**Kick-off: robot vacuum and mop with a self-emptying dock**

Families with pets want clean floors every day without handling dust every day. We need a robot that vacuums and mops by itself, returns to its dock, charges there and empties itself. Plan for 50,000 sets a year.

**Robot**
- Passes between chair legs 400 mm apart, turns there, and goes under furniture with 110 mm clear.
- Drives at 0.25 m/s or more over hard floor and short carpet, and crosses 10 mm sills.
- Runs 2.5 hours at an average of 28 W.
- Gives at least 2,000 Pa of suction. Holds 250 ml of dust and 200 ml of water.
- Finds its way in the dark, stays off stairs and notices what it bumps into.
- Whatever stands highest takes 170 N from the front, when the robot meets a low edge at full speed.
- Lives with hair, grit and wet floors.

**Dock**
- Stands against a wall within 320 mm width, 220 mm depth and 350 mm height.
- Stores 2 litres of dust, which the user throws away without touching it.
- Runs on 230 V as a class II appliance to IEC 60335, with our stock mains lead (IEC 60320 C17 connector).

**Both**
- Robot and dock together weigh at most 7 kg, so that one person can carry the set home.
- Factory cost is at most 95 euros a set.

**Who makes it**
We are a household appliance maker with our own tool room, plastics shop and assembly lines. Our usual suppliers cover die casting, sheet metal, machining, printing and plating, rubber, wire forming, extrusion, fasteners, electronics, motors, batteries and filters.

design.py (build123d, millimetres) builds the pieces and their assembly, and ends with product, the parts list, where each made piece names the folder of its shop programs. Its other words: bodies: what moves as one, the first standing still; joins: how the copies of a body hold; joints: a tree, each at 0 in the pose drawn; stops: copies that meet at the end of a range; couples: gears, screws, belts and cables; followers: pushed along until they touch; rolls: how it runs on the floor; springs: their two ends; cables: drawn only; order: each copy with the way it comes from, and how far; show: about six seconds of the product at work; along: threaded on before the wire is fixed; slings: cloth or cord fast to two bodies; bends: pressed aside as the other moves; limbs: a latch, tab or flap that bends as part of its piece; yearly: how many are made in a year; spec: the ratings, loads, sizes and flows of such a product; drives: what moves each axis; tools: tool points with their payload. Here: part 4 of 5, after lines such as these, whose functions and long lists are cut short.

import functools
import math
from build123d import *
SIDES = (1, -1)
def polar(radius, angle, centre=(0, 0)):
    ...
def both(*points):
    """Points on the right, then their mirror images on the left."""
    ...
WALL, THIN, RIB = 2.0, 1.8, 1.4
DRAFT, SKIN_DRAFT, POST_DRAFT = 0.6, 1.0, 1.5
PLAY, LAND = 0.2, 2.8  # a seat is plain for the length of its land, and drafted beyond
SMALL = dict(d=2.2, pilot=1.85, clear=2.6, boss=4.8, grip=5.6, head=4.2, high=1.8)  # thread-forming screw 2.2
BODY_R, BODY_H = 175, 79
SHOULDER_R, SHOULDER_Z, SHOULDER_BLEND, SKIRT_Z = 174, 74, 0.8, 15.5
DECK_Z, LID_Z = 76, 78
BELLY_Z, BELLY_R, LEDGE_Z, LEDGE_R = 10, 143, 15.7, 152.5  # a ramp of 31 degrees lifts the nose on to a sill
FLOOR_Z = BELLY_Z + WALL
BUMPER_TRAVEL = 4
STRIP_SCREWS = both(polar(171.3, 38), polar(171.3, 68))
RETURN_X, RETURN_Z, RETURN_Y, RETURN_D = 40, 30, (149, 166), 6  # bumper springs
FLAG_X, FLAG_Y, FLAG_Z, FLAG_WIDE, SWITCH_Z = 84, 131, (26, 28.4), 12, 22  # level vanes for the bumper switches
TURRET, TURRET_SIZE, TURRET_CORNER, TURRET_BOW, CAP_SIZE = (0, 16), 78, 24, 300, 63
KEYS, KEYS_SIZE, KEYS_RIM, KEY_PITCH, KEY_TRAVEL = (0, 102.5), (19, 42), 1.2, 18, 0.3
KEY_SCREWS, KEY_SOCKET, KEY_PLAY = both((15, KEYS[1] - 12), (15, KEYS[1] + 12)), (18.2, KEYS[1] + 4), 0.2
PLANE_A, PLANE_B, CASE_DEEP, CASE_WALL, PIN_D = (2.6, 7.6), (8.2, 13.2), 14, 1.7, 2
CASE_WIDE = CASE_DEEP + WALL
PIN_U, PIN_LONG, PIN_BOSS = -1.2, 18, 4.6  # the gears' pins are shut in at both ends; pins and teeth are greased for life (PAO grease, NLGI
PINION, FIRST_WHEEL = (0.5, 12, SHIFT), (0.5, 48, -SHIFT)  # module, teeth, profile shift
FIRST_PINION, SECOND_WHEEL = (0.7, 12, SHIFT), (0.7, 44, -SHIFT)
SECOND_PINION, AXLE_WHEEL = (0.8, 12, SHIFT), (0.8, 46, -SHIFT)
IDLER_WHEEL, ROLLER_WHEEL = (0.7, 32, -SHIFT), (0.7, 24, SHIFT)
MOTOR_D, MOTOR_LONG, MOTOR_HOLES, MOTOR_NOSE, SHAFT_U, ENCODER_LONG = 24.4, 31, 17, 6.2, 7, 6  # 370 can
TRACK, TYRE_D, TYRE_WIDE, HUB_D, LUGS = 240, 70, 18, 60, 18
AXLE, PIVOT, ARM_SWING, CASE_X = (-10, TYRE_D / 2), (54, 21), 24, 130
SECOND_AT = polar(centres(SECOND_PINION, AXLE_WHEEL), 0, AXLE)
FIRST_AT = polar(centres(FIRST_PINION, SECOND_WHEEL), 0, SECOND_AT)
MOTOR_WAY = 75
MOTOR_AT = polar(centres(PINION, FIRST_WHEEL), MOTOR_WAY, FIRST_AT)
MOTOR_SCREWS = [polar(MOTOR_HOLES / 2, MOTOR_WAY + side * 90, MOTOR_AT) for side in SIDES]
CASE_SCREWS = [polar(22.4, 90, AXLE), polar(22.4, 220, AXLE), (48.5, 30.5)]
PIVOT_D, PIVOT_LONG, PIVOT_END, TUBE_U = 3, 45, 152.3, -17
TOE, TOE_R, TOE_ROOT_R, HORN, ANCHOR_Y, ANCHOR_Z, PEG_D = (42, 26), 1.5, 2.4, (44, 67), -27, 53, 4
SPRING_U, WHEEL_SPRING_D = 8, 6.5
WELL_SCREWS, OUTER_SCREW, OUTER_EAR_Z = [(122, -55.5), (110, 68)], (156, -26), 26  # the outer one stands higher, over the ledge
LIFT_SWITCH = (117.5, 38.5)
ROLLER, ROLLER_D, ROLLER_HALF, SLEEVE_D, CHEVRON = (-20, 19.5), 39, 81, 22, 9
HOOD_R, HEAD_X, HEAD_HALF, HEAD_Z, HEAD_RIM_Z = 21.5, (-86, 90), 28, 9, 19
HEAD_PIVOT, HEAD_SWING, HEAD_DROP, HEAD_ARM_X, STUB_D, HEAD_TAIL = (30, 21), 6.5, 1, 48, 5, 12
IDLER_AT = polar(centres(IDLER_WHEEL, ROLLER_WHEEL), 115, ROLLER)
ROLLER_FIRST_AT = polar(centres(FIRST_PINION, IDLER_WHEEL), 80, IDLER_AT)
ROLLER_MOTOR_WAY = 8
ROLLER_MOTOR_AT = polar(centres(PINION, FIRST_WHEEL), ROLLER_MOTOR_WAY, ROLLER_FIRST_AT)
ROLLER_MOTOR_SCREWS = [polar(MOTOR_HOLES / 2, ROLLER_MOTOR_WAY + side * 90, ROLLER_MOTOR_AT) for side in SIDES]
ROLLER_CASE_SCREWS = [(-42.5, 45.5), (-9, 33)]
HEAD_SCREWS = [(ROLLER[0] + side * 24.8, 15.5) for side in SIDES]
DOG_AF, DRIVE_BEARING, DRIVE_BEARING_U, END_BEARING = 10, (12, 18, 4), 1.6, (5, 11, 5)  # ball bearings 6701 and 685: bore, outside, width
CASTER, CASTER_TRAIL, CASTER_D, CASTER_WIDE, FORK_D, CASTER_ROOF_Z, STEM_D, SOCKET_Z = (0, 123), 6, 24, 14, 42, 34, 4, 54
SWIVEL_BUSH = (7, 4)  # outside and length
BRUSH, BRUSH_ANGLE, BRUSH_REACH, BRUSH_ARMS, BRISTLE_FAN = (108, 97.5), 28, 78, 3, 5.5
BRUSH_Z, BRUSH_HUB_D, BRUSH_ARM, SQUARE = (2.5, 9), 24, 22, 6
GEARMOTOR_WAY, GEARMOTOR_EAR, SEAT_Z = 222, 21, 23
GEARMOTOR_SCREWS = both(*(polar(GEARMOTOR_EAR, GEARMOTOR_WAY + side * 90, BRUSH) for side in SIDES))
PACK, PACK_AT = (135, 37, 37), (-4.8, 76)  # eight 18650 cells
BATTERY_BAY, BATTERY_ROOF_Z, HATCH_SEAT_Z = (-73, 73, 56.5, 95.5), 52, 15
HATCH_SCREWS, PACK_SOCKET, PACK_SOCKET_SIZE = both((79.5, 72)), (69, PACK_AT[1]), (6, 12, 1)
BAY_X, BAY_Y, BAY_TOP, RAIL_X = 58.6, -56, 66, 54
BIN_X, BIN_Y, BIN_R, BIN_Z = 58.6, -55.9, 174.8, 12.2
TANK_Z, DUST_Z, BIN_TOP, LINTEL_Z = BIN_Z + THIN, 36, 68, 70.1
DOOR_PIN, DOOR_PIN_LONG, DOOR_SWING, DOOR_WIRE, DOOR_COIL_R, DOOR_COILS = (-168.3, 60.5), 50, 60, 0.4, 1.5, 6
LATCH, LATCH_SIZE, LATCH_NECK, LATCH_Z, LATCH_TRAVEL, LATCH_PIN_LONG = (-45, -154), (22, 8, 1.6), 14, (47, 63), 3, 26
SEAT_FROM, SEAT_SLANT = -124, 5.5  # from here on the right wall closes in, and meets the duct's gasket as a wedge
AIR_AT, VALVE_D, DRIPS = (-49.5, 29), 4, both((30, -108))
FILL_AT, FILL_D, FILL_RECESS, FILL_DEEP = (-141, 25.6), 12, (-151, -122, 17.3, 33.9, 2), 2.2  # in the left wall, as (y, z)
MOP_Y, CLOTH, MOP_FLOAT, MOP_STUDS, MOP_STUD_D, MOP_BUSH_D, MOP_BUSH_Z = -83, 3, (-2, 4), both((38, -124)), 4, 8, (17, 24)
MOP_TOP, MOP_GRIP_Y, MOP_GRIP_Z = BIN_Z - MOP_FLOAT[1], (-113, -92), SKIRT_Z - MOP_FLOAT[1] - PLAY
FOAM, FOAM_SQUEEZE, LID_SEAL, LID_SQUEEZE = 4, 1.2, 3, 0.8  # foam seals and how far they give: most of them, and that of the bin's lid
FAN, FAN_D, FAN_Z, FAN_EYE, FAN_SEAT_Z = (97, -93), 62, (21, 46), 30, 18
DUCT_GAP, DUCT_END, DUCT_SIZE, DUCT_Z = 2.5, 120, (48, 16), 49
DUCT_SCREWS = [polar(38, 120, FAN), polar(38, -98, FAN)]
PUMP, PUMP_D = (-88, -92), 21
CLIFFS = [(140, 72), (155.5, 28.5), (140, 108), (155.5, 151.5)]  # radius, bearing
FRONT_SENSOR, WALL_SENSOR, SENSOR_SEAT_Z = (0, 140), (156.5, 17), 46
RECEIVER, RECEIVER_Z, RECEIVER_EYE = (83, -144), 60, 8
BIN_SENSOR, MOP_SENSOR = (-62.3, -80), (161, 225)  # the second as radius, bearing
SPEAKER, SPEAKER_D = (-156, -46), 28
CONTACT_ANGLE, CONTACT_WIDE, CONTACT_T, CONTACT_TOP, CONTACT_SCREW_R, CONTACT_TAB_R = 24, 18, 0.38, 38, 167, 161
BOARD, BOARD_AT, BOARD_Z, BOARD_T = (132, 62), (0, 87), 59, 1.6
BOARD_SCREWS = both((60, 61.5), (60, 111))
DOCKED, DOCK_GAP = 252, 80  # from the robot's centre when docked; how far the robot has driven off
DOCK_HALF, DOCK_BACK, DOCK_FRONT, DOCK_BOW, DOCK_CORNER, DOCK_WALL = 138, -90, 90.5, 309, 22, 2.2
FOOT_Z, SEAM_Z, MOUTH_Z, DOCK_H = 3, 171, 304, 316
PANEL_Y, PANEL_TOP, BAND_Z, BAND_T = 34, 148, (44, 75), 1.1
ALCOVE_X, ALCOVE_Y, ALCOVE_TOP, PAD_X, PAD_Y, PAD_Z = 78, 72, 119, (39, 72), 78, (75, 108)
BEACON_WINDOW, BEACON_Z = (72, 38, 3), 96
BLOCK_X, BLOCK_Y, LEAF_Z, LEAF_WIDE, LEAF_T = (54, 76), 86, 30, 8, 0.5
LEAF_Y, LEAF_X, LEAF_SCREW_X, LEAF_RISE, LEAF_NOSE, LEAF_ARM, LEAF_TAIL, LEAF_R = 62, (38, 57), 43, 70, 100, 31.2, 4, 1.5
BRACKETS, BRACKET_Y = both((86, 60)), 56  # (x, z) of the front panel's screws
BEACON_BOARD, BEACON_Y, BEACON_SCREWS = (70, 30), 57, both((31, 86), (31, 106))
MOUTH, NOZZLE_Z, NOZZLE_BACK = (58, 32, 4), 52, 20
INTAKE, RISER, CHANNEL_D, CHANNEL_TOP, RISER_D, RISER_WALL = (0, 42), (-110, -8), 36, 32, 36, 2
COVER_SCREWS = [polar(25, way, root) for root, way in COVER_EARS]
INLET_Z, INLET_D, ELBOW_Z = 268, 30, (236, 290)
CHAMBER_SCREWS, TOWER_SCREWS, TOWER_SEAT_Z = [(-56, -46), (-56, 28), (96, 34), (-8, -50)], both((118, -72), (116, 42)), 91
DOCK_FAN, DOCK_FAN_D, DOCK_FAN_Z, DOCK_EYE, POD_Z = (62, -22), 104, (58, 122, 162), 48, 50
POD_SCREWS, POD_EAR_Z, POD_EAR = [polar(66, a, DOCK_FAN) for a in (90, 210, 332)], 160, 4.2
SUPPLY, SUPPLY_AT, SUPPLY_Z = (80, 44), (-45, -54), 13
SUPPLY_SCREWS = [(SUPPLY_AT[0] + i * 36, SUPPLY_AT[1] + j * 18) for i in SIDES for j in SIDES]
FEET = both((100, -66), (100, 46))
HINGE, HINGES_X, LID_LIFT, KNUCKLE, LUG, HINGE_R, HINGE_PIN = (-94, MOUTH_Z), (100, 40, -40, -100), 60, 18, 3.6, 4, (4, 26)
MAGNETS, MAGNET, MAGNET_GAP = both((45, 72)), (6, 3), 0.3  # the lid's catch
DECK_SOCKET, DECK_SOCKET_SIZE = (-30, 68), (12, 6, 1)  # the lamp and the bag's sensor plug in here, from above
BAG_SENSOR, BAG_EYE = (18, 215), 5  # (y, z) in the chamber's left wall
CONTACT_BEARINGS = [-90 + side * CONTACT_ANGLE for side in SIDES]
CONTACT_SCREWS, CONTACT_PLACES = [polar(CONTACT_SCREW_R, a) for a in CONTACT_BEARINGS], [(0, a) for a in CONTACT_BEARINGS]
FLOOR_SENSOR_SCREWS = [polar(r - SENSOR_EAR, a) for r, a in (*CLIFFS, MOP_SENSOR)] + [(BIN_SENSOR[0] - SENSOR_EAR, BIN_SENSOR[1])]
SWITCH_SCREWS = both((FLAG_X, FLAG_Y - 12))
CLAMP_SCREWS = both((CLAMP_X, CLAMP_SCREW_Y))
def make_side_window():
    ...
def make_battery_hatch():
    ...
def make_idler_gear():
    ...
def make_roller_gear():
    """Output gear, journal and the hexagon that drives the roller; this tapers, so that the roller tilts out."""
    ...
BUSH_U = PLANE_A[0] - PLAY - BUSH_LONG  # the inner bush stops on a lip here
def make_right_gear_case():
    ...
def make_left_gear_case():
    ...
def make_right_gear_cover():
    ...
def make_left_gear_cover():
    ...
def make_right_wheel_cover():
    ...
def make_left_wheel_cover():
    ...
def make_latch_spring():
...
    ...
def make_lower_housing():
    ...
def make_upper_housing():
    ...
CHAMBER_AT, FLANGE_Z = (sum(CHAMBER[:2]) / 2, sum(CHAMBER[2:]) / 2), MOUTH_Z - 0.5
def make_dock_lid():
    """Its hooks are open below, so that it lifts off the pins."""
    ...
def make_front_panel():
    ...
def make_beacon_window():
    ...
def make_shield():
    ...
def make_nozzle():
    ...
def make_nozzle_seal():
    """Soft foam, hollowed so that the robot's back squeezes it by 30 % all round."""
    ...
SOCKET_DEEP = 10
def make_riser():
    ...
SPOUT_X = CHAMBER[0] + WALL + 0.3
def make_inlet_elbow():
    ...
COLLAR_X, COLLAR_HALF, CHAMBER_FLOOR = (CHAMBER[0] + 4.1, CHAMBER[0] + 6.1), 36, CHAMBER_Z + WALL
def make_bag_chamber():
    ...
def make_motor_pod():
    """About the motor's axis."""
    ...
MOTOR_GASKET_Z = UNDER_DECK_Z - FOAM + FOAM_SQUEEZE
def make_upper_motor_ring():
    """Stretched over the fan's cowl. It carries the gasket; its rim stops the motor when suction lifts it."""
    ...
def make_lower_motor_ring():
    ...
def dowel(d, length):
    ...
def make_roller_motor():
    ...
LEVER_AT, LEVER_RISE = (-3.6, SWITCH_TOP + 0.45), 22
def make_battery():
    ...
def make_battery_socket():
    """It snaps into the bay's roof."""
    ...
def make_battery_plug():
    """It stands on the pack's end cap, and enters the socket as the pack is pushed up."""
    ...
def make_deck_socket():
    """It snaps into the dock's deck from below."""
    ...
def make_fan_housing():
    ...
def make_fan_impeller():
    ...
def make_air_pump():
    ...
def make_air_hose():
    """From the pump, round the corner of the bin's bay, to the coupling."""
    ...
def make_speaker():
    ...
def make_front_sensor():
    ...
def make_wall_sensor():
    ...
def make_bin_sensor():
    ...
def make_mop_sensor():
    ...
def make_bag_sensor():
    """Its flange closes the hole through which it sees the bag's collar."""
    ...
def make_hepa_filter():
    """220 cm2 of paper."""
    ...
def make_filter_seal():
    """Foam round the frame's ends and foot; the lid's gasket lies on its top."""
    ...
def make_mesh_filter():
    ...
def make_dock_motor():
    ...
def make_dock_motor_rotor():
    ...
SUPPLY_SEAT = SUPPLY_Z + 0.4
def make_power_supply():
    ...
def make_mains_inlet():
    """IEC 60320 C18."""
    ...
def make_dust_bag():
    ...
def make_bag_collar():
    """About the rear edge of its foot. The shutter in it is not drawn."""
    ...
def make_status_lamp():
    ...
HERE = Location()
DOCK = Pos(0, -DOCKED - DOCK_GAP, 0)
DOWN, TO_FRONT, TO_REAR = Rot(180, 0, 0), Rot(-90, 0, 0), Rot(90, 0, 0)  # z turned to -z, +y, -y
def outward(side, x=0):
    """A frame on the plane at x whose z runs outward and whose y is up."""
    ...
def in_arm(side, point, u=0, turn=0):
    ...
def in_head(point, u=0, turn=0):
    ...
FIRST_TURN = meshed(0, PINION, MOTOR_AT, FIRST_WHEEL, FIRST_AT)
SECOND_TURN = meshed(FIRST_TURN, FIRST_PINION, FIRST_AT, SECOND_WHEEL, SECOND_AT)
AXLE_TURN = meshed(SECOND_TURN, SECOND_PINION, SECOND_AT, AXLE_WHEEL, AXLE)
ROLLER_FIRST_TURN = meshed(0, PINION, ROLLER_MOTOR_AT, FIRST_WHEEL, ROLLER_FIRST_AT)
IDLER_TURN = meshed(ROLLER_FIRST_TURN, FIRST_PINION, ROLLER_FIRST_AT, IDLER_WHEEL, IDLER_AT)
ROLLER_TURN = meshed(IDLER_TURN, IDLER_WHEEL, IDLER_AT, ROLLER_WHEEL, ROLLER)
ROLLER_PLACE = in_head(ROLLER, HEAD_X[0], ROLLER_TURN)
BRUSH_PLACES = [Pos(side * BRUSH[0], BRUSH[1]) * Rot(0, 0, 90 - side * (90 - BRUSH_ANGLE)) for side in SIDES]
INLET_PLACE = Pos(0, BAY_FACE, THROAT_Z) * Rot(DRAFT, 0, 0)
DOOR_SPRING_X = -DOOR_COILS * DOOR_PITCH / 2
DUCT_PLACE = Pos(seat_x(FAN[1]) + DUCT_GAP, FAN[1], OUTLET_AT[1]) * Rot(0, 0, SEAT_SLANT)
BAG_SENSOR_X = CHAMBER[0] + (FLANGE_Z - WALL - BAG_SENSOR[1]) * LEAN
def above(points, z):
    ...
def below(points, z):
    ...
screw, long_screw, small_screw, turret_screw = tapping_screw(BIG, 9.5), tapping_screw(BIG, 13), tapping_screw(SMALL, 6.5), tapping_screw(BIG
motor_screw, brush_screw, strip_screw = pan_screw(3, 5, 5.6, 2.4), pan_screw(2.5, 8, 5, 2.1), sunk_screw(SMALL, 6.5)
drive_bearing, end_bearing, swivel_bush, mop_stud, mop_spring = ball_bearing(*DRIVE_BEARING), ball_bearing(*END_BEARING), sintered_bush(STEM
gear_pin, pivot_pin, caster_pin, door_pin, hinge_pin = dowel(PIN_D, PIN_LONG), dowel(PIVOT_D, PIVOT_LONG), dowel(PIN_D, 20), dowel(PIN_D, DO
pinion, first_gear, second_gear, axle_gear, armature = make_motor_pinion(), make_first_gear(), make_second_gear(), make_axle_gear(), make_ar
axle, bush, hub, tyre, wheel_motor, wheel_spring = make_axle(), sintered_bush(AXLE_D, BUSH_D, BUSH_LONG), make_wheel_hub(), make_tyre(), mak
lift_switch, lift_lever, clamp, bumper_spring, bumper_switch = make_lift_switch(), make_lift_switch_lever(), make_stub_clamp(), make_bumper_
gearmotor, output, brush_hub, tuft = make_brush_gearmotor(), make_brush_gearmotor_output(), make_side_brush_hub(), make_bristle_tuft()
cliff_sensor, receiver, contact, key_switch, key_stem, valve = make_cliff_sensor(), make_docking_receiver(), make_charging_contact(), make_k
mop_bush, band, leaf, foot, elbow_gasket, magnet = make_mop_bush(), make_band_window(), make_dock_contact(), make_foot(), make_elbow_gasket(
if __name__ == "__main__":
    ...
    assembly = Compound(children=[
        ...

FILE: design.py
        HERE * make_side_window(),  # Side window-1
        *[place * strip_screw for place in below(STRIP_SCREWS, SKIRT_Z - WALL)],  # Strip screw
        *[Pos(side * RETURN_X, RETURN_Y[0], RETURN_Z) * TO_FRONT * bumper_spring for side in SIDES],  # Bumper spring
        *[Pos(*p) * bumper_switch for p in SWITCH_SCREWS],  # Bumper switch
        *[Rot(0, 0, a) * Pos(r, 0) * cliff_sensor for r, a in CLIFFS],  # Cliff sensor
        HERE * make_front_sensor(),  # Front sensor-1
        HERE * make_wall_sensor(),  # Wall sensor-1
        *[Pos(*p) * receiver for p in both(RECEIVER)],  # Docking receiver
        Rot(0, 0, MOP_SENSOR[1]) * Pos(MOP_SENSOR[0], 0) * make_mop_sensor(),  # Mop sensor-1
        Pos(*BIN_SENSOR) * make_bin_sensor(),  # Bin sensor-1
        *[place * small_screw for place in above(FLOOR_SENSOR_SCREWS, SEAT_Z + 1.6) + above(SWITCH_SCREWS, SWITCH_Z + 1.6) + above([FRONT_SENSOR, WALL_SENSOR], SENSOR_SEAT_Z + 1.6) + above(both(RECEIVER), RECEIVER_Z - 3.4)],  # Sensor screw
        *[Rot(0, 0, a) * contact for a in CONTACT_BEARINGS],  # Charging contact
        *[place * small_screw for place in above(CONTACT_SCREWS, CONTACT_TOP + CONTACT_T)],  # Contact screw
        Pos(*BOARD_AT, BOARD_Z) * make_main_board(),  # Main board-1
        *[place * small_screw for place in above(BOARD_SCREWS, BOARD_Z + BOARD_T)],  # Board screw
        Pos(*PACK_AT, BATTERY_ROOF_Z - PLAY - PACK[2] / 2) * make_battery(),  # Battery-1
        Pos(*PACK_SOCKET) * make_battery_socket(),  # Battery socket-1
        Pos(*PACK_SOCKET) * make_battery_plug(),  # Battery plug-1
        HERE * make_battery_hatch(),  # Battery hatch-1
        *[place * screw for place in below(HATCH_SCREWS, HATCH_SEAT_Z - WALL)],  # Hatch screw
        Pos(*SPEAKER, LEDGE_Z + WALL + SPEAKER_D / 2) * make_speaker(),  # Speaker-1
        outward(1, CASE_X) * make_right_gear_case(),  # Right gear case-1
        outward(-1, -CASE_X) * make_left_gear_case(),  # Left gear case-1
        outward(1, CASE_X) * make_right_gear_cover(),  # Right gear cover-1
        outward(-1, -CASE_X) * make_left_gear_cover(),  # Left gear cover-1
        *[in_arm(side, p, CASE_WIDE) * small_screw for side in SIDES for p in CASE_SCREWS],  # Case screw
        *[in_head(p, CASE_WIDE) * small_screw for p in ROLLER_CASE_SCREWS],  # Case screw
        *[in_arm(side, MOTOR_AT, 0, MOTOR_WAY) * wheel_motor for side in SIDES],  # Wheel motor
        *[in_arm(side, MOTOR_AT) * armature for side in SIDES],  # Wheel motor rotor
        *[in_arm(side, p, WALL) * motor_screw for side in SIDES for p in MOTOR_SCREWS],  # Motor screw
        *[in_head(p, WALL) * motor_screw for p in ROLLER_MOTOR_SCREWS],  # Motor screw
        *[place * pinion for place in [in_arm(side, MOTOR_AT) for side in SIDES] + [in_head(ROLLER_MOTOR_AT)]],  # Motor pinion
        *[place * first_gear for place in [in_arm(side, FIRST_AT, 0, FIRST_TURN) for side in SIDES] + [in_head(ROLLER_FIRST_AT, 0, ROLLER_FIRST_TURN)]],  # First gear
        *[in_arm(side, SECOND_AT, 0, SECOND_TURN) * second_gear for side in SIDES],  # Second gear
        *[in_arm(side, AXLE, 0, AXLE_TURN) * axle_gear for side in SIDES],  # Axle gear
        *[place * gear_pin for place in [in_arm(side, p, PIN_U) for side in SIDES for p in (FIRST_AT, SECOND_AT)] + [in_head(p, PIN_U) for p in (ROLLER_FIRST_AT, IDLER_AT)]],  # Gear pin
        *[in_arm(side, AXLE) * axle for side in SIDES],  # Axle
        *[in_arm(side, AXLE, u) * bush for side in SIDES for u in (BUSH_U, PLANE_B[0])],  # Axle bush
        *[in_arm(side, AXLE) * hub for side in SIDES],  # Wheel hub
        *[in_arm(side, AXLE) * tyre for side in SIDES],  # Tyre
        *[in_arm(side, PIVOT, PIVOT_END - PIVOT_LONG - CASE_X) * pivot_pin for side in SIDES],  # Pivot pin
        HERE * make_right_wheel_cover(),  # Right wheel cover-1
        HERE * make_left_wheel_cover(),  # Left wheel cover-1
        *[Pos(side * x, y, z + WALL) * screw for side in SIDES for x, y, z in [(*p, PIVOT[1]) for p in WELL_SCREWS] + [(*OUTER_SCREW, OUTER_EAR_Z)]],  # Wheel cover screw
        *[Pos(side * (CASE_X + SPRING_U), ANCHOR_Y + PEG_D / 2, HORN[1]) * TO_FRONT * wheel_spring for side in SIDES],  # Wheel spring
        *[Pos(*p) * lift_switch for p in both(LIFT_SWITCH)],  # Lift switch
        *[Pos(*p) * lift_lever for p in both(LIFT_SWITCH)],  # Lift switch lever
        *[Pos(*CASTER, z) * swivel_bush for z in (CASTER_ROOF_Z - 0.3, SOCKET_Z - SWIVEL_BUSH[1])],  # Swivel bush
        Pos(*CASTER) * make_caster_fork(),  # Caster fork-1
        Pos(*CASTER) * make_caster_stem(),  # Caster stem-1
        Pos(*CASTER) * outward(1) * Pos(*CASTER_AXLE) * make_caster_wheel(),  # Caster wheel-1
        Pos(*CASTER) * outward(1) * Pos(*CASTER_AXLE, -10) * caster_pin,  # Caster pin-1
        *[Pos(side * BRUSH[0], BRUSH[1]) * Rot(0, 0, 90 - side * (90 - GEARMOTOR_WAY)) * gearmotor for side in SIDES],  # Brush gearmotor
        *[place * output for place in BRUSH_PLACES],  # Brush gearmotor output
        *[place * screw for place in above(GEARMOTOR_SCREWS, SEAT_Z + WALL)],  # Gearmotor screw
        *[place * brush_hub for place in BRUSH_PLACES],  # Side brush hub
        *[place * Rot(0, 0, a) * tuft for place in BRUSH_PLACES for a in BRUSH_TURNS],  # Bristle tuft
        *[place * brush_screw for place in below(both(BRUSH), BRUSH_Z[0] + WALL)],  # Brush screw
        HERE * make_roller_carrier(),  # Roller carrier-1
        outward(-1, HEAD_X[0]) * make_roller_gear_case(),  # Roller gear case-1
        outward(-1, HEAD_X[0]) * make_roller_gear_cover(),  # Roller gear cover-1
        *[in_head(p, WALL) * screw for p in HEAD_SCREWS],  # Carrier screw
        in_head(ROLLER_MOTOR_AT, 0, ROLLER_MOTOR_WAY) * make_roller_motor(),  # Roller motor-1
        in_head(ROLLER_MOTOR_AT) * armature,  # Roller motor rotor-1
        in_head(IDLER_AT, 0, IDLER_TURN) * make_idler_gear(),  # Idler gear-1
        in_head(ROLLER, 0, ROLLER_TURN) * make_roller_gear(),  # Roller gear-1
        in_head(ROLLER, DRIVE_BEARING_U) * drive_bearing[0],  # Drive bearing outer-1
        in_head(ROLLER, DRIVE_BEARING_U) * drive_bearing[1],  # Drive bearing inner-1
        ROLLER_PLACE * Pos(0, 0, -ROLLER_HALF) * end_bearing[0],  # End bearing outer-1
        ROLLER_PLACE * Pos(0, 0, -ROLLER_HALF) * end_bearing[1],  # End bearing inner-1
        ROLLER_PLACE * make_roller_core(),  # Roller core-1
        ROLLER_PLACE * make_roller_blades(),  # Roller blades-1
        outward(1, CAP_X[0]) * Pos(*ROLLER) * make_bearing_cap(),  # Bearing cap-1
        HERE * make_roller_guard(),  # Roller guard-1
        HERE * make_guard_lip(),  # Guard lip-1
        HERE * make_bellows(),  # Bellows-1
        INLET_PLACE * TO_FRONT * make_inlet_frame(),  # Inlet frame-1
        INLET_PLACE * TO_REAR * make_inlet_gasket(),  # Inlet gasket-1
        *[place * clamp for place in above(CLAMP_SCREWS, HEAD_PIVOT[1] + STUB_D / 2 + PLAY)],  # Stub clamp
        *[place * screw for place in above(CLAMP_SCREWS, HEAD_PIVOT[1] + STUB_D / 2 + PLAY + WALL)],  # Clamp screw
        Pos(*FAN, FAN_SEAT_Z) * make_fan_mount(),  # Fan mount-1
        Pos(*FAN) * make_fan_housing(),  # Suction fan housing-1
        Pos(*FAN) * make_fan_impeller(),  # Suction fan impeller-1
        Pos(*FAN, FAN_Z[1]) * make_fan_gasket(),  # Fan gasket-1
        HERE * make_fan_duct(),  # Fan duct-1
        DUCT_PLACE * outward(1, -FOAM) * make_duct_gasket(),  # Duct gasket-1
        *[place * screw for place in above(DUCT_SCREWS, DUCT_Z + WALL)],  # Duct screw
        Pos(*PUMP, FLOOR_Z) * make_pump_cradle(),  # Pump cradle-1
        Pos(*PUMP) * make_air_pump(),  # Air pump-1
        HERE * make_air_hose(),  # Air hose-1
        Pos(AIR_AT[0], COUPLING_Y, AIR_AT[1]) * TO_FRONT * make_air_coupling(),  # Air coupling-1
        HERE * make_bin(),  # Bin-1
        HERE * make_tank_floor(),  # Tank floor-1
        HERE * make_bin_lid(),  # Bin lid-1
        Pos(0, 0, BIN_TOP - LID_SEAL) * make_bin_gasket(),  # Bin gasket-1
        HERE * make_hepa_filter(),  # HEPA filter-1
        HERE * make_filter_seal(),  # Filter seal-1
        HERE * make_inlet_flap(),  # Inlet flap-1
        HERE * make_mesh_filter(),  # Mesh filter-1
        *[place * valve for place in below(DRIPS, TANK_Z) + [Pos(AIR_AT[0], BIN_Y - 0.05, AIR_AT[1]) * TO_REAR]],  # Duckbill valve
        outward(1, FILL_DEEP - BIN_X) * Pos(*FILL_AT) * make_fill_plug(),  # Fill plug-1
        HERE * make_bin_latch(),  # Bin latch-1
        Pos(*LATCH, DUST_Z) * make_latch_spring(),  # Latch spring-1
        outward(1, LATCH[0]) * Pos(*LATCH_PIN, -LATCH_PIN_LONG / 2) * dowel(PIN_D, LATCH_PIN_LONG),  # Latch pin-1
        HERE * make_port_door(),  # Port door-1
        outward(1) * Pos(*DOOR_PIN, -DOOR_PIN_LONG / 2) * door_pin,  # Door pin-1
        Pos(DOOR_SPRING_X, *DOOR_PIN) * make_door_spring(),  # Door spring-1
        *[Pos(*p) * mop_bush for p in MOP_STUDS],  # Mop bush
        *[Pos(*p) * mop_stud for p in MOP_STUDS],  # Mop stud
        *[place * mop_spring for place in above(MOP_STUDS, MOP_TOP - PLAY)],  # Mop spring
        Pos(*polar(*MOP_SENSOR), MOP_TOP - MAGNET[1]) * magnet,  # Mop magnet-1
        HERE * make_mop_holder(),  # Mop holder-1
        HERE * make_mop_cloth(),  # Mop cloth-1
        DOCK * make_dock_base(),  # Dock base-1
        *[DOCK * place * foot for place in above(FEET, FOOT_Z)],  # Dock foot
        DOCK * make_duct_cover(),  # Duct cover-1
        *[DOCK * place * small_screw for place in below(COVER_SCREWS, FOOT_Z)],  # Duct cover screw
        DOCK * make_nozzle(),  # Nozzle-1
        DOCK * make_nozzle_seal(),  # Nozzle seal-1
        DOCK * Pos(*RISER, CHANNEL_TOP) * make_riser(),  # Riser-1
        DOCK * Pos(*SUPPLY_AT, SUPPLY_SEAT) * make_power_supply(),  # Power supply-1
        DOCK * make_mains_inlet(),  # Mains inlet-1
        *[DOCK * place * screw for place in above(SUPPLY_SCREWS + MAINS_SCREWS, SUPPLY_SEAT + WALL)],  # Supply screw
        DOCK * make_front_panel(),  # Front panel-1
        *[DOCK * Pos(x, BRACKET_Y - WALL, z) * TO_REAR * screw for x, z in BRACKETS],  # Panel screw
        *[DOCK * place * band for place in (HERE, Pos(0, 0, sum(BAND_Z)) * Rot(0, 180, 0))],  # Band window
        DOCK * Pos(0, ALCOVE_Y, BEACON_Z) * TO_FRONT * make_beacon_window(),  # Beacon window-1
        DOCK * Pos(0, BEACON_Y, BEACON_Z) * TO_FRONT * make_beacon_board(),  # Beacon board-1
        *[DOCK * Pos(x, BEACON_Y, z) * TO_REAR * small_screw for x, z in BEACON_SCREWS],  # Beacon screw
        *[DOCK * Pos(0, 0, LEAF_Z) * Rot(0, 90 - side * 90, 0) * leaf for side in SIDES],  # Dock contact
        *[DOCK * Pos(side * LEAF_SCREW_X, LEAF_Y - LEAF_T / 2, LEAF_Z) * TO_REAR * small_screw for side in SIDES],  # Dock contact screw
        DOCK * make_lower_housing(),  # Lower housing-1
        *[DOCK * place * screw for place in above(TOWER_SCREWS, TOWER_SEAT_Z + WALL)],  # Tower screw
        DOCK * Pos(*DOCK_FAN) * make_upper_motor_ring(),  # Upper motor ring-1
        DOCK * Pos(*DOCK_FAN, MOTOR_GASKET_Z) * make_motor_gasket(),  # Motor gasket-1
        DOCK * Pos(*DOCK_FAN) * make_dock_motor(),  # Dock fan motor-1
        DOCK * Pos(*DOCK_FAN) * make_dock_motor_rotor(),  # Dock fan rotor-1
        DOCK * Pos(*DOCK_FAN) * make_lower_motor_ring(),  # Lower motor ring-1
        DOCK * Pos(*DOCK_FAN) * make_motor_pod(),  # Motor pod-1
        *[DOCK * place * long_screw for place in below(POD_SCREWS, POD_EAR_Z - POD_EAR)],  # Pod screw
        DOCK * Pos(*DECK_SOCKET) * make_deck_socket(),  # Deck socket-1
        DOCK * make_upper_housing(),  # Upper housing-1
        DOCK * make_status_lamp(),  # Status lamp-1
        DOCK * make_shield(),  # Shield-1
        DOCK * Pos(*DOCK_FAN, SEAM_Z) * make_chamber_gasket(),  # Chamber gasket-1
        DOCK * make_bag_chamber(),  # Bag chamber-1
        DOCK * Pos(BAG_SENSOR_X, *BAG_SENSOR) * Rot(0, -90 - DRAFT, 0) * make_bag_sensor(),  # Bag sensor-1
        DOCK * make_inlet_elbow(),  # Inlet elbow-1
        *[DOCK * place * elbow_gasket for place in (Pos(*RISER, ELBOW_Z[0] + SOCKET_DEEP) * DOWN, outward(1, SPOUT_X) * Pos(RISER[1], INLET_Z))],  # Elbow gasket
        *[DOCK * place * long_screw for place in above(CHAMBER_SCREWS, CHAMBER_FLOOR)],  # Chamber screw
        DOCK * Pos(*DOCK_FAN, CHAMBER_FLOOR) * make_fan_filter(),  # Fan filter-1
        DOCK * make_dust_bag(),  # Dust bag-1
        DOCK * Pos(COLLAR_X[1], RISER[1], CHAMBER_FLOOR) * Rot(0, DRAFT, 0) * make_bag_collar(),  # Bag collar-1
        DOCK * make_dock_lid(),  # Dock lid-1
        DOCK * Pos(*CHAMBER_AT, DOCK_H - DOCK_WALL) * DOWN * make_lid_gasket(),  # Lid gasket-1
        *[DOCK * place * magnet for place in below(MAGNETS, FLANGE_Z) + above(MAGNETS, FLANGE_Z + MAGNET_GAP)],  # Lid magnet
        *[DOCK * outward(1, x) * Pos(*HINGE, -HINGE_PIN[1] / 2) * hinge_pin for x in HINGES_X],  # Hinge pin
    ])


# ---------------------------------------------------------------- the product
def made(name, material, finish, **more):
    return {name: {"folder": name.lower().replace(" ", "_"), "material": material, "finish": finish, **more}}


def unit(sold_as, material, finish, **grams):
    """A bought unit; grams by the name of each of its parts."""
    return {name.replace("_", " "): {"bought": sold_as, "material": material, "finish": finish, "grams": mass} for name, mass in grams.items()}


def standard(size, *names):
    return {name: {"bought": size} for name in names}


def copies(name, *numbers):
    return [f"{name}-{n}" for n in numbers]


def every(name, count):
    return copies(name, *range(1, count + 1))


def one(*names):
    return [f"{name}-1" for name in names]


GREY, GLOSS, BLACK, SILVER, SMOKE = "#45454b plastic", "#0b0b0c plastic", "#1c1c1e plastic", "#8d8d93 paint", "#141418 plastic"
DOCK_GREY, IVORY, RUBBER = "#2b2b2d plastic", "#e9e5d8 plastic", "black rubber"
GEARMOTOR = "side brush DC motor with gearbox, 14.4 V 1 W, 50:1, 150 rpm, with suppression capacitors"
CELLS = "lithium-ion battery pack 14.4 V 5.2 Ah, 4S2P 18650, with protection board, thermistor and blade contacts"
HEPA = "pleated HEPA filter 87 x 28 x 14 with foam edge seal"
MOTOR_THREADS = [{"male": False, "d": 3, "pitch": 0.5, "from": [0, side * MOTOR_HOLES / 2, 0], "to": [0, side * MOTOR_HOLES / 2, -3.5]} for side in SIDES]

pieces = {
    **made("Chassis", "ABS", BLACK), **made("Top shell", "ABS", GREY), **made("Lid", "ABS", GLOSS), **made("Bumper", "ABS", GREY), **made("Bumper strip", "ABS", BLACK),
    **made("Front window", "PC", SMOKE), **made("Side window", "PC", SMOKE), **made("Turret base", "ABS", SILVER), **made("Turret bezel", "ABS", SILVER), **made("Turret cap", "ABS", GLOSS),
    **made("Key bezel", "ABS", "chrome"), **made("Key panel", "PC", GLOSS), **made("Battery hatch", "ABS", BLACK), **made("Charging contact", "brass C260", "nickel"),
    **made("Main board", "FR4", "green"), **made("Key board", "FR4", "green"), **made("Beacon board", "FR4", "green"),
    **made("Right gear case", "PA6", BLACK), **made("Left gear case", "PA6", BLACK), **made("Right gear cover", "PA6", BLACK), **made("Left gear cover", "PA6", BLACK),
    **made("Right wheel cover", "ABS", BLACK), **made("Left wheel cover", "ABS", BLACK), **made("Wheel hub", "PA6", BLACK), **made("Tyre", "TPE", "#3a3a3c rubber"), **made("Axle", "stainless steel 304", "stainless steel"),
    **made("Motor pinion", "PA6", IVORY), **made("First gear", "acetal (POM)", IVORY), **made("Second gear", "PA6", IVORY), **made("Axle gear", "acetal (POM)", IVORY), **made("Idler gear", "PA6", IVORY), **made("Roller gear", "acetal (POM)", IVORY),
    **made("Wheel spring", "stainless steel 304", "stainless steel"), **made("Bumper spring", "stainless steel 304", "stainless steel"), **made("Latch spring", "stainless steel 304", "stainless steel"), **made("Door spring", "stainless spring steel 301", "stainless steel", flexible=True),
    **made("Caster fork", "PA6", BLACK), **made("Caster wheel", "acetal (POM)", IVORY), **made("Caster stem", "stainless steel 304", "stainless steel"), **made("Side brush hub", "PA6", BLACK),
    **made("Roller carrier", "ABS", BLACK), **made("Roller gear case", "PA6", BLACK), **made("Roller gear cover", "PA6", BLACK), **made("Roller core", "PA6", BLACK), **made("Roller blades", "TPE", "#6d7f94 rubber"),
    **made("Bearing cap", "acetal (POM)", IVORY), **made("Roller guard", "ABS", GREY), **made("Guard lip", "TPE", RUBBER), **made("Bellows", "silicone", RUBBER), **made("Inlet frame", "ABS", BLACK), **made("Inlet gasket", "foam", "black foam"), **made("Stub clamp", "acetal (POM)", IVORY),
    **made("Fan duct", "ABS", BLACK), **made("Fan mount", "rubber EPDM", RUBBER), **made("Fan gasket", "foam", "black foam"), **made("Duct gasket", "foam", "black foam"), **made("Pump cradle", "rubber EPDM", RUBBER), **made("Air coupling", "rubber EPDM", RUBBER),
    **made("Bin", "ABS", "#2c2c31 plastic"), **made("Tank floor", "ABS", "#2c2c31 plastic"), **made("Bin lid", "ABS", "#2c2c31 plastic"), **made("Bin gasket", "foam", "black foam"), **made("Bin latch", "acetal (POM)", GREY), **made("Port door", "acetal (POM)", BLACK), **made("Fill plug", "silicone", "grey rubber"),
    **made("Inlet flap", "silicone", "grey rubber"), **made("Mop holder", "ABS", BLACK), **made("Mop cloth", "fabric", "#55585c fabric"), **made("Mop stud", "stainless steel 304", "stainless steel"), **made("Mop spring", "stainless steel 304", "stainless steel"),
    **made("Dock base", "ABS V0", BLACK), **made("Duct cover", "PC", "clear"), **made("Nozzle", "ABS", BLACK), **made("Nozzle seal", "foam", "black foam"), **made("Riser", "PVC", "grey plastic"), **made("Inlet elbow", "ABS", BLACK),
    **made("Front panel", "ABS V0", GREY), **made("Band window", "PC", SMOKE), **made("Beacon window", "PC", SMOKE), **made("Dock contact", "phosphor bronze", "nickel", flexible=True),
    **made("Lower housing", "ABS V0", DOCK_GREY), **made("Upper housing", "ABS", DOCK_GREY), **made("Dock lid", "ABS", DOCK_GREY), **made("Shield", "PC", SMOKE), **made("Bag chamber", "ABS", BLACK),
    **made("Motor pod", "PP V0", BLACK), **made("Upper motor ring", "rubber EPDM", RUBBER), **made("Lower motor ring", "rubber EPDM", RUBBER),
    **made("Chamber gasket", "foam", "black foam"), **made("Elbow gasket", "foam", "black foam"), **made("Motor gasket", "foam", "black foam"), **made("Fan filter", "foam", "grey foam"), **made("Lid gasket", "foam", "black foam"),
    **standard("TAPPING 2.9x9.5", "Shell screw", "Lidar screw", "Hatch screw", "Wheel cover screw", "Gearmotor screw", "Carrier screw", "Clamp screw", "Duct screw", "Supply screw", "Panel screw", "Tower screw"),
    **standard("TAPPING 2.2x6.5", "Key board screw", "Sensor screw", "Contact screw", "Board screw", "Case screw", "Duct cover screw", "Beacon screw", "Dock contact screw"),
    **standard("TAPPING 2.9x13", "Chamber screw", "Pod screw"), **standard("TAPPING 2.9x19", "Turret screw"), **standard("FOOT 14x3", "Dock foot"), **standard("MAGNET 6x3", "Lid magnet", "Mop magnet"),
    **unit("countersunk tapping screw ISO 7050, 2.2 x 6.5", "steel", "zinc steel", Strip_screw=0.15),
    **standard("ISO7045 M3x5", "Motor screw"), **standard("ISO7045 M2.5x8", "Brush screw"),  # both with a locking patch, which is not drawn
    **standard("ISO2338 2x18", "Gear pin"), **standard("ISO2338 2x50", "Door pin"),
    # The grooves and knurls of these pins, of the motors' shafts, the axles, the mop's studs and the caster's stem are drawn plain
    **unit("centre-grooved pin ISO 8742, 3 x 45", "stainless steel 304", "stainless steel", Pivot_pin=2.5), **unit("pin with a knurled end, 2 x 20", "stainless steel 304", "stainless steel", Caster_pin=0.5),
    **unit("pin with a knurled end, 4 x 26", "stainless steel 304", "stainless steel", Hinge_pin=2.6), **unit("pin with a knurled end, 2 x 26", "stainless steel 304", "stainless steel", Latch_pin=0.65),
    **unit("sealed ball bearing 6701-2RS, 12 x 18 x 4", "steel", "steel", Drive_bearing_outer=1.9, Drive_bearing_inner=1.2), **unit("sealed ball bearing 685-2RS, 5 x 11 x 5", "steel", "steel", End_bearing_outer=1.3, End_bearing_inner=0.6),
    **unit("brushed DC motor 370, 14.4 V 3 W, 5 mNm at 4700 rpm, with knurled shaft, magnetic encoder and suppression capacitors", "steel", "zinc steel", Wheel_motor=40, Wheel_motor_rotor=17),
    **unit("brushed DC motor 370, 14.4 V 8 W, 8 mNm at 9600 rpm, with knurled shaft and suppression capacitors", "steel", "zinc steel", Roller_motor=36, Roller_motor_rotor=17),
    **unit(GEARMOTOR, "ABS", BLACK, Brush_gearmotor=51), **unit(GEARMOTOR, "steel", "zinc steel", Brush_gearmotor_output=6),
    **unit("360 degree triangulation lidar 5 V 2 W, with belt motor, bearing and encoder", "ABS", BLACK, Lidar_base=110, Lidar_head=65),
    **unit("brushless suction fan motor 14.4 V 15 W, 2500 Pa, with driver and speed output", "PA6-GF30", BLACK, Suction_fan_housing=105, Suction_fan_impeller=35),
    **unit("vacuum fan motor 230 V 700 W, 30000 rpm, double insulated, with thermal cut-out and suppression", "steel", "zinc steel", Dock_fan_motor=560, Dock_fan_rotor=280),
    **unit(CELLS, "PVC", "#1f6fd6 plastic", Battery=400), **unit(CELLS, "PA6 V0", "white plastic", Battery_plug=1),
    **unit("snap-in panel socket for blade contacts, 3 pins, 8 A", "PA6 V0", "white plastic", Battery_socket=0.8), **unit("snap-in panel connector, 4 pins, 1 A", "PA6 V0", "white plastic", Deck_socket=0.9),
    **unit("enclosed power supply 230 V to 19 V 1.5 A, class II, with fuse and fan relay", "PC V0", BLACK, Power_supply=95),
    **unit("mains inlet IEC 60320 C18, 250 V 10 A", "PA6 V0", BLACK, Mains_inlet=12),
    **unit("diaphragm air pump 5 V 0.5 W", "ABS", "white plastic", Air_pump=32), **unit("silicone hose 3 x 5", "silicone", "white rubber", Air_hose=1.6),
    **unit("speaker 28 mm, 8 ohm 1 W", "steel", BLACK, Speaker=8),
    **unit("infrared cliff sensor 3.3 V", "PC", SMOKE, Cliff_sensor=3), **unit("infrared obstacle sensor 3.3 V", "PC", SMOKE, Front_sensor=9), **unit("infrared wall sensor 3.3 V", "PC", SMOKE, Wall_sensor=4),
    **unit("infrared receiver 38 kHz 3.3 V", "PC", SMOKE, Docking_receiver=1), **unit("slotted optical switch 3.3 V", "PC", BLACK, Bumper_switch=1.5),
    **unit("reflective infrared sensor 3.3 V", "PC", SMOKE, Bin_sensor=1), **unit("Hall sensor 3.3 V, 2 mT", "PC", BLACK, Mop_sensor=1), **unit("reflective infrared sensor 5 V", "PC", SMOKE, Bag_sensor=1),
    **unit("lever micro switch", "PA6", BLACK, Lift_switch=0.5), **unit("lever micro switch", "stainless spring steel 301", "stainless steel", Lift_switch_lever=0.05),
    **unit("tact switch 6 x 6 x 4.3", "PA6", BLACK, Key_switch=0.2, Key_switch_stem=0.05), **unit("LED light bar 5 V 0.1 W", "PC", "#9a9a9e plastic", Status_lamp=2),
    **unit("sintered bronze bush 5 x 8 x 6", "sintered bronze", "bronze", Axle_bush=1.3), **unit("silicone duckbill valve 4 mm", "silicone", "white rubber", Duckbill_valve=0.1),
    **unit("silicone bush 4.8 x 8 x 7", "silicone", "white rubber", Mop_bush=0.3), **unit("sintered bronze bush 4 x 7 x 4", "sintered bronze", "bronze", Swivel_bush=0.7),
    **unit("nylon bristle tuft", "PA6", "#a5a5a2 plastic", Bristle_tuft=0.6), **unit(HEPA, "paper", "white", HEPA_filter=13), **unit(HEPA, "foam", "black foam", Filter_seal=0.4), **unit("framed mesh filter 90 x 30", "PP", "grey plastic", Mesh_filter=3),

    **unit("dust bag 3 l with sliding collar and self-closing shutter", "fabric", "white fabric", Dust_bag=16), **unit("dust bag 3 l with sliding collar and self-closing shutter", "PP", "white plastic", Bag_collar=15),
}
for name in ("Wheel motor", "Roller motor"):
    pieces[name]["threads"] = MOTOR_THREADS
pieces["Brush gearmotor output"]["threads"] = [{"male": False, "d": 2.5, "pitch": 0.45, "from": [0, 0, BRUSH_Z[0] + 3.4], "to": [0, 0, BRUSH_Z[0] + 11]}]
pieces["Strip screw"]["threads"] = [{"male": True, "d": SMALL["d"], "pitch": -0.8, "from": [0, 0, -1.1], "to": [0, 0, -6.5]}]
pieces["Air hose"]["tube"] = 5
pieces["Bristle tuft"]["flexible"] = True

X, Y, Z = [1, 0, 0], [0, 1, 0], [0, 0, 1]
UP, UNDER, AHEAD, ASTERN = Z, [0, 0, -1], Y, [0, -1, 0]
bodies, joints, couples, drives, joins, stops, springs, followers, order = {"chassis": ["Chassis-1"]}, [], [], [], [], [], [], [], []


def joint(name, on, members, at, axis, kind="hinge", **more):
    bodies[name] = members
    joints.append({"name": name, "type": kind, "on": on, "moves": name, "at": list(at), "axis": list(axis), **more})


def geared(follower, driver, wheel, pinion, between):
    couples.append({"follows": follower, "drive": driver, "ratio": -wheel[1] / pinion[1], "between": between})


def drive(name, by, rated, peak, rpm):
    drives.append({"joint": name, "by": by, "rated": rated, "peak": peak, "speed": 6 * rpm})


def joined(how, base, *others):
    joins.extend([other, base, how] for other in others)


def stop(name, at, a, b):
    stops.append({"joint": name, "at": at, "between": [a, b]})


def put(names, way=None, travel=40, **more):
    return {"put": [names] if isinstance(names, str) else names, **({"from": list(way), "travel": travel} if way else {}), **more}


def group(name, steps, way, travel, **more):
    return [{"group": name, "steps": steps}, put(f"@{name}", way, travel, **more)]


def in_dock(x, y, z):
    return [x, y - DOCKED - DOCK_GAP, z]


# chassis: sensors, contacts, caster
joint("caster", "chassis", one("Caster fork", "Caster stem", "Caster pin"), (*CASTER, CASTER_ROOF_Z), Z)
joint("caster wheel", "caster", one("Caster wheel"), (0, CASTER[1] - CASTER_TRAIL, CASTER_D / 2), X)
joined("press", "Caster fork-1", "Caster stem-1", "Caster pin-1")
joined("press", "Chassis-1", *every("Swivel bush", 2))
joined("glue", "Chassis-1", "Speaker-1", "Fan mount-1", "Air coupling-1", *every("Lift switch", 2))
joined("snap", "Chassis-1", "Battery socket-1")
joined("glue", "Battery-1", "Battery plug-1")  # the pack's maker bonds it to the end cap
order += [put("Chassis-1"), put(every("Cliff sensor", 4) + every("Bumper switch", 2) + every("Docking receiver", 2) + one("Front sensor", "Wall sensor", "Bin sensor", "Mop sensor", "Speaker", "Battery socket"), UP, 70), put(every("Sensor screw", 12), UP, 60),
          *(put(f"Charging contact-{n}", [*polar(1, a), 0], 20) for n, a in enumerate(CONTACT_BEARINGS, 1)), put(every("Contact screw", 2), UP), put("Swivel bush-1", UNDER), put("Swivel bush-2", UP),
          *group("caster", [put("Caster fork-1"), put("Caster wheel-1", UNDER), put("Caster pin-1", X)], UNDER, 40), put("Caster stem-1", UP)]

# wheel modules and side brushes
for n, (side, hand) in enumerate(zip(SIDES, ("right", "left")), 1):
    case, cover, hood = (f"{hand.title()} {part}-1" for part in ("gear case", "gear cover", "wheel cover"))
    pins, bushes, motor_screws = (copies(part, 2 * n - 1, 2 * n) for part in ("Gear pin", "Axle bush", "Motor screw"))
    case_screws, tufts, hood_screws = (copies(part, 3 * n - 2, 3 * n - 1, 3 * n) for part in ("Case screw", "Bristle tuft", "Wheel cover screw"))
    arm, wheel, out, inward, x = f"{hand} arm", f"{hand} wheel", [side, 0, 0], [-side, 0, 0], side * (CASE_X + SPRING_U)
    joint(arm, "chassis", [case, cover, f"Wheel motor-{n}", f"Pivot pin-{n}", *pins, *bushes, *motor_screws, *case_screws], (x, *PIVOT), X, range=[0, ARM_SWING], lifted=True)
    joint(wheel, arm, [f"{part}-{n}" for part in ("Wheel hub", "Tyre", "Axle", "Axle gear")], (side * TRACK / 2, *AXLE), X)
    joint(f"{hand} second gear", arm, [f"Second gear-{n}"], (x, *SECOND_AT), X)
    joint(f"{hand} first gear", arm, [f"First gear-{n}"], (x, *FIRST_AT), X)
    joint(f"{hand} motor", arm, [f"Wheel motor rotor-{n}", f"Motor pinion-{n}"], (x, *MOTOR_AT), X)
    joint(f"{hand} brush", "chassis", [f"Brush gearmotor output-{n}", f"Side brush hub-{n}", f"Brush screw-{n}", *tufts], (side * BRUSH[0], BRUSH[1], SEAT_Z), [0, 0, side])
    joint(f"{hand} lift lever", "chassis", [f"Lift switch lever-{n}"], (side * LIFT_SWITCH[0], LIFT_SWITCH[1] + LEVER_AT[0], LEVER_AT[1]), [-1, 0, 0], range=[0, LEVER_RISE - 2])
    followers.append({"joint": f"{hand} lift lever", "between": [f"Lift switch lever-{n}", case], "toward": -1})
    geared(f"{hand} second gear", wheel, AXLE_WHEEL, SECOND_PINION, [f"Second gear-{n}", f"Axle gear-{n}"])
    geared(f"{hand} first gear", f"{hand} second gear", SECOND_WHEEL, FIRST_PINION, [f"First gear-{n}", f"Second gear-{n}"])
    geared(f"{hand} motor", f"{hand} first gear", FIRST_WHEEL, PINION, [f"Motor pinion-{n}", f"First gear-{n}"])
    drive(wheel, [f"Wheel motor-{n}", f"Wheel motor rotor-{n}"], 0.22, 0.7, 83)
    drive(f"{hand} brush", [f"Brush gearmotor-{n}", f"Brush gearmotor output-{n}"], 0.03, 0.1, 150)
    stop(arm, 0, cover, hood)
    stop(arm, ARM_SWING, case, "Chassis-1")
    springs.append({"copy": f"Wheel spring-{n}", "from": ["chassis", [x, ANCHOR_Y + PEG_D / 2, HORN[1]]], "to": [arm, [x, HORN[0] - PEG_D / 2, HORN[1]]]})
    joined("press", case, *pins, bushes[0], f"Pivot pin-{n}")
    joined("press", cover, bushes[1])
    joined("press", f"Axle-{n}", f"Axle gear-{n}", f"Wheel hub-{n}")
    joined("press", f"Wheel motor rotor-{n}", f"Motor pinion-{n}")
    joined("overmould", f"Wheel hub-{n}", f"Tyre-{n}")  # it comes out of the mould on its hub; the order slides it on
    joined("glue", f"Side brush hub-{n}", *tufts)
    order += [put([f"Lift switch-{n}", f"Lift switch lever-{n}"], UP, 70), *group(arm, [
        put(case), put([bushes[0], *pins], out), put([f"Wheel motor-{n}", f"Wheel motor rotor-{n}"], inward), put(motor_screws, out), put(f"Motor pinion-{n}", out),
        *group(f"{hand} axle", [put(f"Axle-{n}"), put(f"Axle gear-{n}", out)], out, 40), put(f"First gear-{n}", out), put(f"Second gear-{n}", out),
        *group(f"{hand} cover", [put(cover), put(bushes[1], inward)], out, 30), put(case_screws, out),
        *group(wheel, [put(f"Wheel hub-{n}"), put(f"Tyre-{n}", inward)], inward, 40), put(f"Pivot pin-{n}", inward, 45)], UP, 80),
        put(hood, UP, 60), put(hood_screws, UP, 60), put(f"Wheel spring-{n}", UP, 20),
        put([f"Brush gearmotor-{n}", f"Brush gearmotor output-{n}"], UP, 70), put(copies("Gearmotor screw", 2 * n - 1, 2 * n), UP, 60),
        *group(f"{hand} brush", [put(f"Side brush hub-{n}"), put(tufts, UP, 10)], UNDER, 20), put(f"Brush screw-{n}", UNDER)]

# roller head
LEFT, GEAR_X = [-1, 0, 0], HEAD_X[0] - SPRING_U
joint("roller carrier", "chassis", one("Roller carrier", "Roller gear case", "Roller gear cover", "Roller motor", "Drive bearing outer", "End bearing inner", "Bearing cap", "Roller guard", "Guard lip") + every("Carrier screw", 2) + copies("Case screw", 7, 8) + copies("Motor screw", 5, 6) + copies("Gear pin", 5, 6),
      (0, *HEAD_PIVOT), LEFT, range=[-HEAD_DROP, HEAD_SWING], holds_by="load", lifted=True)  # it floats on the floor
# The roller's core sits loose on the gear's hexagon and tilts out once the guard is off; here the two are one body
joint("roller", "roller carrier", one("Roller core", "Roller blades", "Roller gear", "Drive bearing inner", "End bearing outer"), (0, *ROLLER), X)
joint("roller idler", "roller carrier", one("Idler gear"), (GEAR_X, *IDLER_AT), X)
joint("roller first gear", "roller carrier", ["First gear-3"], (GEAR_X, *ROLLER_FIRST_AT), X)
joint("roller motor", "roller carrier", ["Roller motor rotor-1", "Motor pinion-3"], (GEAR_X, *ROLLER_MOTOR_AT), X)
geared("roller idler", "roller", ROLLER_WHEEL, IDLER_WHEEL, one("Idler gear", "Roller gear"))
geared("roller first gear", "roller idler", IDLER_WHEEL, FIRST_PINION, ["First gear-3", "Idler gear-1"])
geared("roller motor", "roller first gear", FIRST_WHEEL, PINION, ["Motor pinion-3", "First gear-3"])
drive("roller", one("Roller motor", "Roller motor rotor"), 0.05, 0.18, 1200)  # it turns as the wheels do, and sweeps the dirt back up the lip
for at in (-HEAD_DROP, HEAD_SWING):
    stop("roller carrier", at, "Roller carrier-1", "Chassis-1")
joined("press", "Roller gear case-1", "Drive bearing outer-1", *copies("Gear pin", 5, 6))
joined("press", "Roller gear-1", "Drive bearing inner-1")
joined("press", "Roller core-1", "End bearing outer-1")
joined("press", "Bearing cap-1", "End bearing inner-1")
joined("press", "Roller motor rotor-1", "Motor pinion-3")
joined("overmould", "Roller core-1", "Roller blades-1")  # likewise moulded on, not slid on
joined("snap", "Roller carrier-1", "Roller guard-1")
joined("glue", "Roller guard-1", "Guard lip-1")
joined("snap", "Bellows-1", "Inlet frame-1", "Roller carrier-1")
joined("glue", "Inlet frame-1", "Inlet gasket-1")
order += [*group("roller head", [
    put("Roller carrier-1"), *group("roller", [put("Roller core-1"), put("Roller blades-1", X, 170), put(one("End bearing outer", "End bearing inner"), X), put("Bearing cap-1", X)], UNDER, 50),
    *group("roller drive", [put("Roller gear case-1"), put(copies("Gear pin", 5, 6), LEFT), put(one("Drive bearing outer", "Drive bearing inner"), LEFT), put(one("Roller motor", "Roller motor rotor"), X), put(copies("Motor screw", 5, 6), LEFT), put("Motor pinion-3", LEFT), put("First gear-3", LEFT),
                            put("Roller gear-1", LEFT), put("Idler gear-1", LEFT), put("Roller gear cover-1", LEFT), put(copies("Case screw", 7, 8), LEFT)], LEFT, 50),
    put(every("Carrier screw", 2), LEFT), put("Bellows-1", ASTERN, 20), put("Inlet frame-1", ASTERN, 20), put("Inlet gasket-1", ASTERN, 20)], UP, 80),
    put(every("Stub clamp", 2), UP, 60), put(every("Clamp screw", 2), UP, 60), *group("guard", [put("Roller guard-1"), put("Guard lip-1", UNDER)], UNDER, 30)]

# fan, pump and main board
joint("fan", "chassis", one("Suction fan impeller"), (*FAN, FAN_Z[0]), Z)
drive("fan", one("Suction fan housing", "Suction fan impeller"), 0.007, 0.015, 16000)
joined("glue", "Suction fan housing-1", "Fan mount-1", "Fan gasket-1")  # the pads are self-adhesive; the duct clamps the fan between them
joined("glue", "Fan duct-1", "Duct gasket-1")
joined("press", "Pump cradle-1", "Chassis-1", "Air pump-1")
joined("press", "Air hose-1", "Air pump-1", "Air coupling-1")  # the pump draws room air and presses it into the tank, which drives the water out
order += [put("Fan mount-1", UP, 60), put(one("Suction fan housing", "Suction fan impeller"), UP, 60), put("Fan gasket-1", UP), *group("duct", [put("Fan duct-1"), put("Duct gasket-1", [*polar(-1, SEAT_SLANT), 0], 10)], UP, 30), put(every("Duct screw", 2), UP),
          put("Pump cradle-1", UP, 60), put("Air pump-1", UP, 60), put("Air coupling-1", UP, 50), put("Air hose-1", UP, 50), put("Main board-1", UP, 20), put(every("Board screw", 4), UP)]

# bin, tank and mop
joint("bin", "chassis", one("Bin", "Tank floor", "Bin lid", "Bin gasket", "HEPA filter", "Filter seal", "Mesh filter", "Inlet flap", "Fill plug", "Door pin", "Latch pin", "Latch spring", "Door spring") + every("Duckbill valve", 3) + every("Mop bush", 2) + every("Mop spring", 2),
      (0, BAY_Y, DUST_Z), ASTERN, "slide", range=[0, 130], comes_out=True, after={"bin latch": LATCH_TRAVEL}, holds_by=one("Bin latch", "Top shell"))
joint("bin latch", "bin", one("Bin latch"), (*LATCH, LATCH_Z[0]), UNDER, "slide", range=[0, LATCH_TRAVEL])
joint("port door", "bin", one("Port door"), (0, *DOOR_PIN), LEFT, range=[0, DOOR_SWING])
joint("mop", "bin", one("Mop holder", "Mop cloth", "Mop magnet") + every("Mop stud", 2), (0, MOP_STUDS[0][1], MOP_BUSH_Z[0]), UP, "slide", range=list(MOP_FLOAT), holds_by="load", lifted=True)  # springs and weight press it on the floor with 2 N
stop("bin latch", 0, "Bin latch-1", "Latch pin-1")
stop("bin latch", LATCH_TRAVEL, "Bin latch-1", "Bin-1")
for at in (0, DOOR_SWING):
    stop("port door", at, "Port door-1", "Bin-1")
stop("mop", MOP_FLOAT[0], "Mop stud-1", "Mop bush-1")
stop("mop", MOP_FLOAT[1], "Mop holder-1", "Tank floor-1")
springs += [{"copy": "Latch spring-1", "from": ["bin", [*LATCH, DUST_Z]], "to": ["bin latch", [*LATCH, LATCH_Z[1] - THIN]]},
            {"copy": "Door spring-1", "from": ["bin", [-DOOR_SPRING_X, *polar(DOOR_LEGS[1], 90 - DOOR_LEG_TILT, polar(DOOR_COIL_R, -DOOR_LEG_TILT, DOOR_PIN))]], "to": ["port door", [DOOR_SPRING_X, DOOR_PIN[0] + DOOR_COIL_R, DOOR_PIN[1] - DOOR_LEGS[0]]]},
            *({"copy": f"Mop spring-{n}", "from": ["bin", [*p, MOP_BUSH_Z[0]]], "to": ["mop", [*p, MOP_TOP - PLAY]]} for n, p in enumerate(MOP_STUDS, 1))]
joined("weld", "Bin-1", "Tank floor-1")  # ultrasonic; the energy director is not drawn
joined("press", "Bin-1", "Bin gasket-1", "Duckbill valve-3", "Fill plug-1", "Latch pin-1")
joined("snap", "Bin-1", "Bin lid-1", "Inlet flap-1")
joined("glue", "Bin lid-1", "Bin gasket-1")
joined("glue", "Bin-1", "Door pin-1")
joined("press", "Tank floor-1", *every("Duckbill valve", 2), *every("Mop bush", 2))
joined("press", "Mop holder-1", *every("Mop stud", 2))
joined("glue", "Mop holder-1", "Mop magnet-1", "Mop cloth-1")  # the cloth clings to self-adhesive hook tape and peels off for washing
order += [*group("bin", [put("Bin-1"), *group("tank floor", [put("Tank floor-1"), put(every("Duckbill valve", 2), UP, 20)], UNDER, 30), put(every("Mop bush", 2), UNDER, 20), put("Fill plug-1", LEFT, 20), put("Duckbill valve-3", AHEAD, 20),
                         put("Inlet flap-1", path=[[0, -12, 0], [0, 0, 40]]), put(one("HEPA filter", "Filter seal"), UP), put("Mesh filter-1", UP),
                         *group("door", [put("Port door-1"), put("Door spring-1", ASTERN, 20), put("Door pin-1", X, 60)], UP, 40), put("Latch spring-1", UP), put("Bin latch-1", UP), put("Latch pin-1", LEFT),
                         *group("bin lid", [put("Bin lid-1"), put("Bin gasket-1", UNDER, 20)], UP, 20)], ASTERN, 130)]

# the top
joint("lidar", "chassis", one("Lidar head"), (*TURRET, DECK_Z), Z)
joint("keys", "chassis", one("Key panel") + every("Key switch stem", 2), (*KEYS, LID_Z), UNDER, "slide", range=[-KEY_PLAY, KEY_TRAVEL], holds_by=one("Key switch", "Key switch stem"))  # the panel rocks on to one switch or the other
drive("lidar", one("Lidar base", "Lidar head"), 0.005, 0.015, 300)
joined("glue", "Top shell-1", "Lid-1", "Key bezel-1")
joined("glue", "Turret bezel-1", "Turret cap-1")
joined("solder", "Key board-1", *every("Key switch", 2))
order += [*group("top", [put("Top shell-1"), put("Lid-1", UP, 10), put("Key bezel-1", UP, 10), put("Turret base-1", UP, 10), put("Turret bezel-1", UP, 20), put(every("Turret screw", 3), UNDER, 70), put("Turret cap-1", UP, 10), put("Key panel-1", UNDER, 70),
                         *group("keys", [put("Key board-1"), put(["Key switch-1", "Key switch stem-1"], UP, 10), put(["Key switch-2", "Key switch stem-2"], UP, 10)], UNDER, 70), put(every("Key board screw", 4), UNDER, 70),
                         put(one("Lidar base", "Lidar head"), UNDER, 90), put(every("Lidar screw", 4), UNDER, 70)], UP, 80), put(every("Shell screw", 6), UNDER, 70)]

# bumper, battery and mop
joint("bumper", "chassis", one("Bumper", "Bumper strip", "Front window", "Side window") + every("Strip screw", 4), (0, BODY_R, RETURN_Z), ASTERN, "slide", range=[0, BUMPER_TRAVEL])  # it floats: a blow on a flank also moves it up to 3 sideways and turns it by 1 degree
stop("bumper", 0, "Bumper strip-1", "Chassis-1")
stop("bumper", BUMPER_TRAVEL, "Bumper-1", "Chassis-1")
springs += [{"copy": f"Bumper spring-{n}", "from": ["chassis", [side * RETURN_X, RETURN_Y[0], RETURN_Z]], "to": ["bumper", [side * RETURN_X, RETURN_Y[1], RETURN_Z]]} for n, side in enumerate(SIDES, 1)]
joined("glue", "Bumper-1", "Front window-1", "Side window-1")
order += [put(every("Bumper spring", 2), AHEAD), *group("bumper", [put("Bumper-1"), put("Front window-1", ASTERN, 20), put("Side window-1", LEFT, 30)], AHEAD, 190), put("Bumper strip-1", UNDER, 3), put(every("Strip screw", 4), UNDER),
          put(one("Battery plug", "Battery"), UNDER, 60), put("Battery hatch-1", UNDER, 20), put(every("Hatch screw", 2), UNDER),
          *group("mop", [put("Mop holder-1"), put(every("Mop spring", 2) + ["Mop magnet-1"], UP, 20), put(every("Mop stud", 2), UP, 30), put("Mop cloth-1", UNDER, 10)], UNDER, 30)]

joint("dock", "chassis", one("Dock base", "Duct cover", "Nozzle", "Nozzle seal", "Riser", "Power supply", "Mains inlet", "Front panel", "Beacon window", "Beacon board", "Lower housing", "Upper motor ring", "Motor gasket", "Dock fan motor", "Lower motor ring", "Motor pod",
                             "Deck socket", "Upper housing", "Status lamp", "Shield", "Chamber gasket", "Bag chamber", "Bag sensor", "Inlet elbow", "Fan filter", "Dust bag", "Bag collar")
      + [copy for name in ("Panel screw", "Band window", "Dock contact", "Dock contact screw", "Elbow gasket", "Lid magnet") for copy in every(name, 2)] + every("Pod screw", 3) + every("Supply screw", 6)
      + [copy for name in ("Dock foot", "Duct cover screw", "Beacon screw", "Tower screw", "Chamber screw", "Hinge pin") for copy in every(name, 4)], in_dock(0, ALCOVE_Y, NOZZLE_Z), ASTERN, "slide", range=[-DOCK_GAP, 300], loose=True)
joint("dock fan", "dock", one("Dock fan rotor"), in_dock(*DOCK_FAN, DOCK_FAN_Z[1]), Z)
joint("dock lid", "dock", one("Dock lid", "Lid gasket") + copies("Lid magnet", 3, 4), in_dock(0, *HINGE), UP, "slide", range=[0, LID_LIFT], comes_out=True, holds_by="load")  # its weight and the magnets keep it shut, and suction presses it down
drive("dock fan", one("Dock fan motor", "Dock fan rotor"), 0.13, 0.3, 30000)
stop("dock lid", 0, "Dock lid-1", "Upper housing-1")
joined("glue", "Dock base-1", "Nozzle-1", "Riser-1", *every("Dock foot", 4))
joined("glue", "Front panel-1", "Nozzle seal-1", "Beacon window-1", *every("Band window", 2))
joined("glue", "Nozzle-1", "Nozzle seal-1")
joined("glue", "Upper housing-1", "Status lamp-1", "Shield-1")
joined("snap", "Lower housing-1", "Deck socket-1")
joined("glue", "Bag chamber-1", "Bag sensor-1", "Inlet elbow-1", "Chamber gasket-1", "Elbow gasket-2", *every("Lid magnet", 2))
joined("glue", "Inlet elbow-1", "Elbow gasket-1")
joined("press", "Bag chamber-1", "Fan filter-1")
joined("rests", "Bag chamber-1", "Bag collar-1")  # it stands in rails, against which the gasket presses it
joined("glue", "Dock lid-1", "Lid gasket-1", *copies("Lid magnet", 3, 4))
joined("press", "Upper housing-1", *every("Hinge pin", 4))
joined("glue", "Upper motor ring-1", "Motor gasket-1")
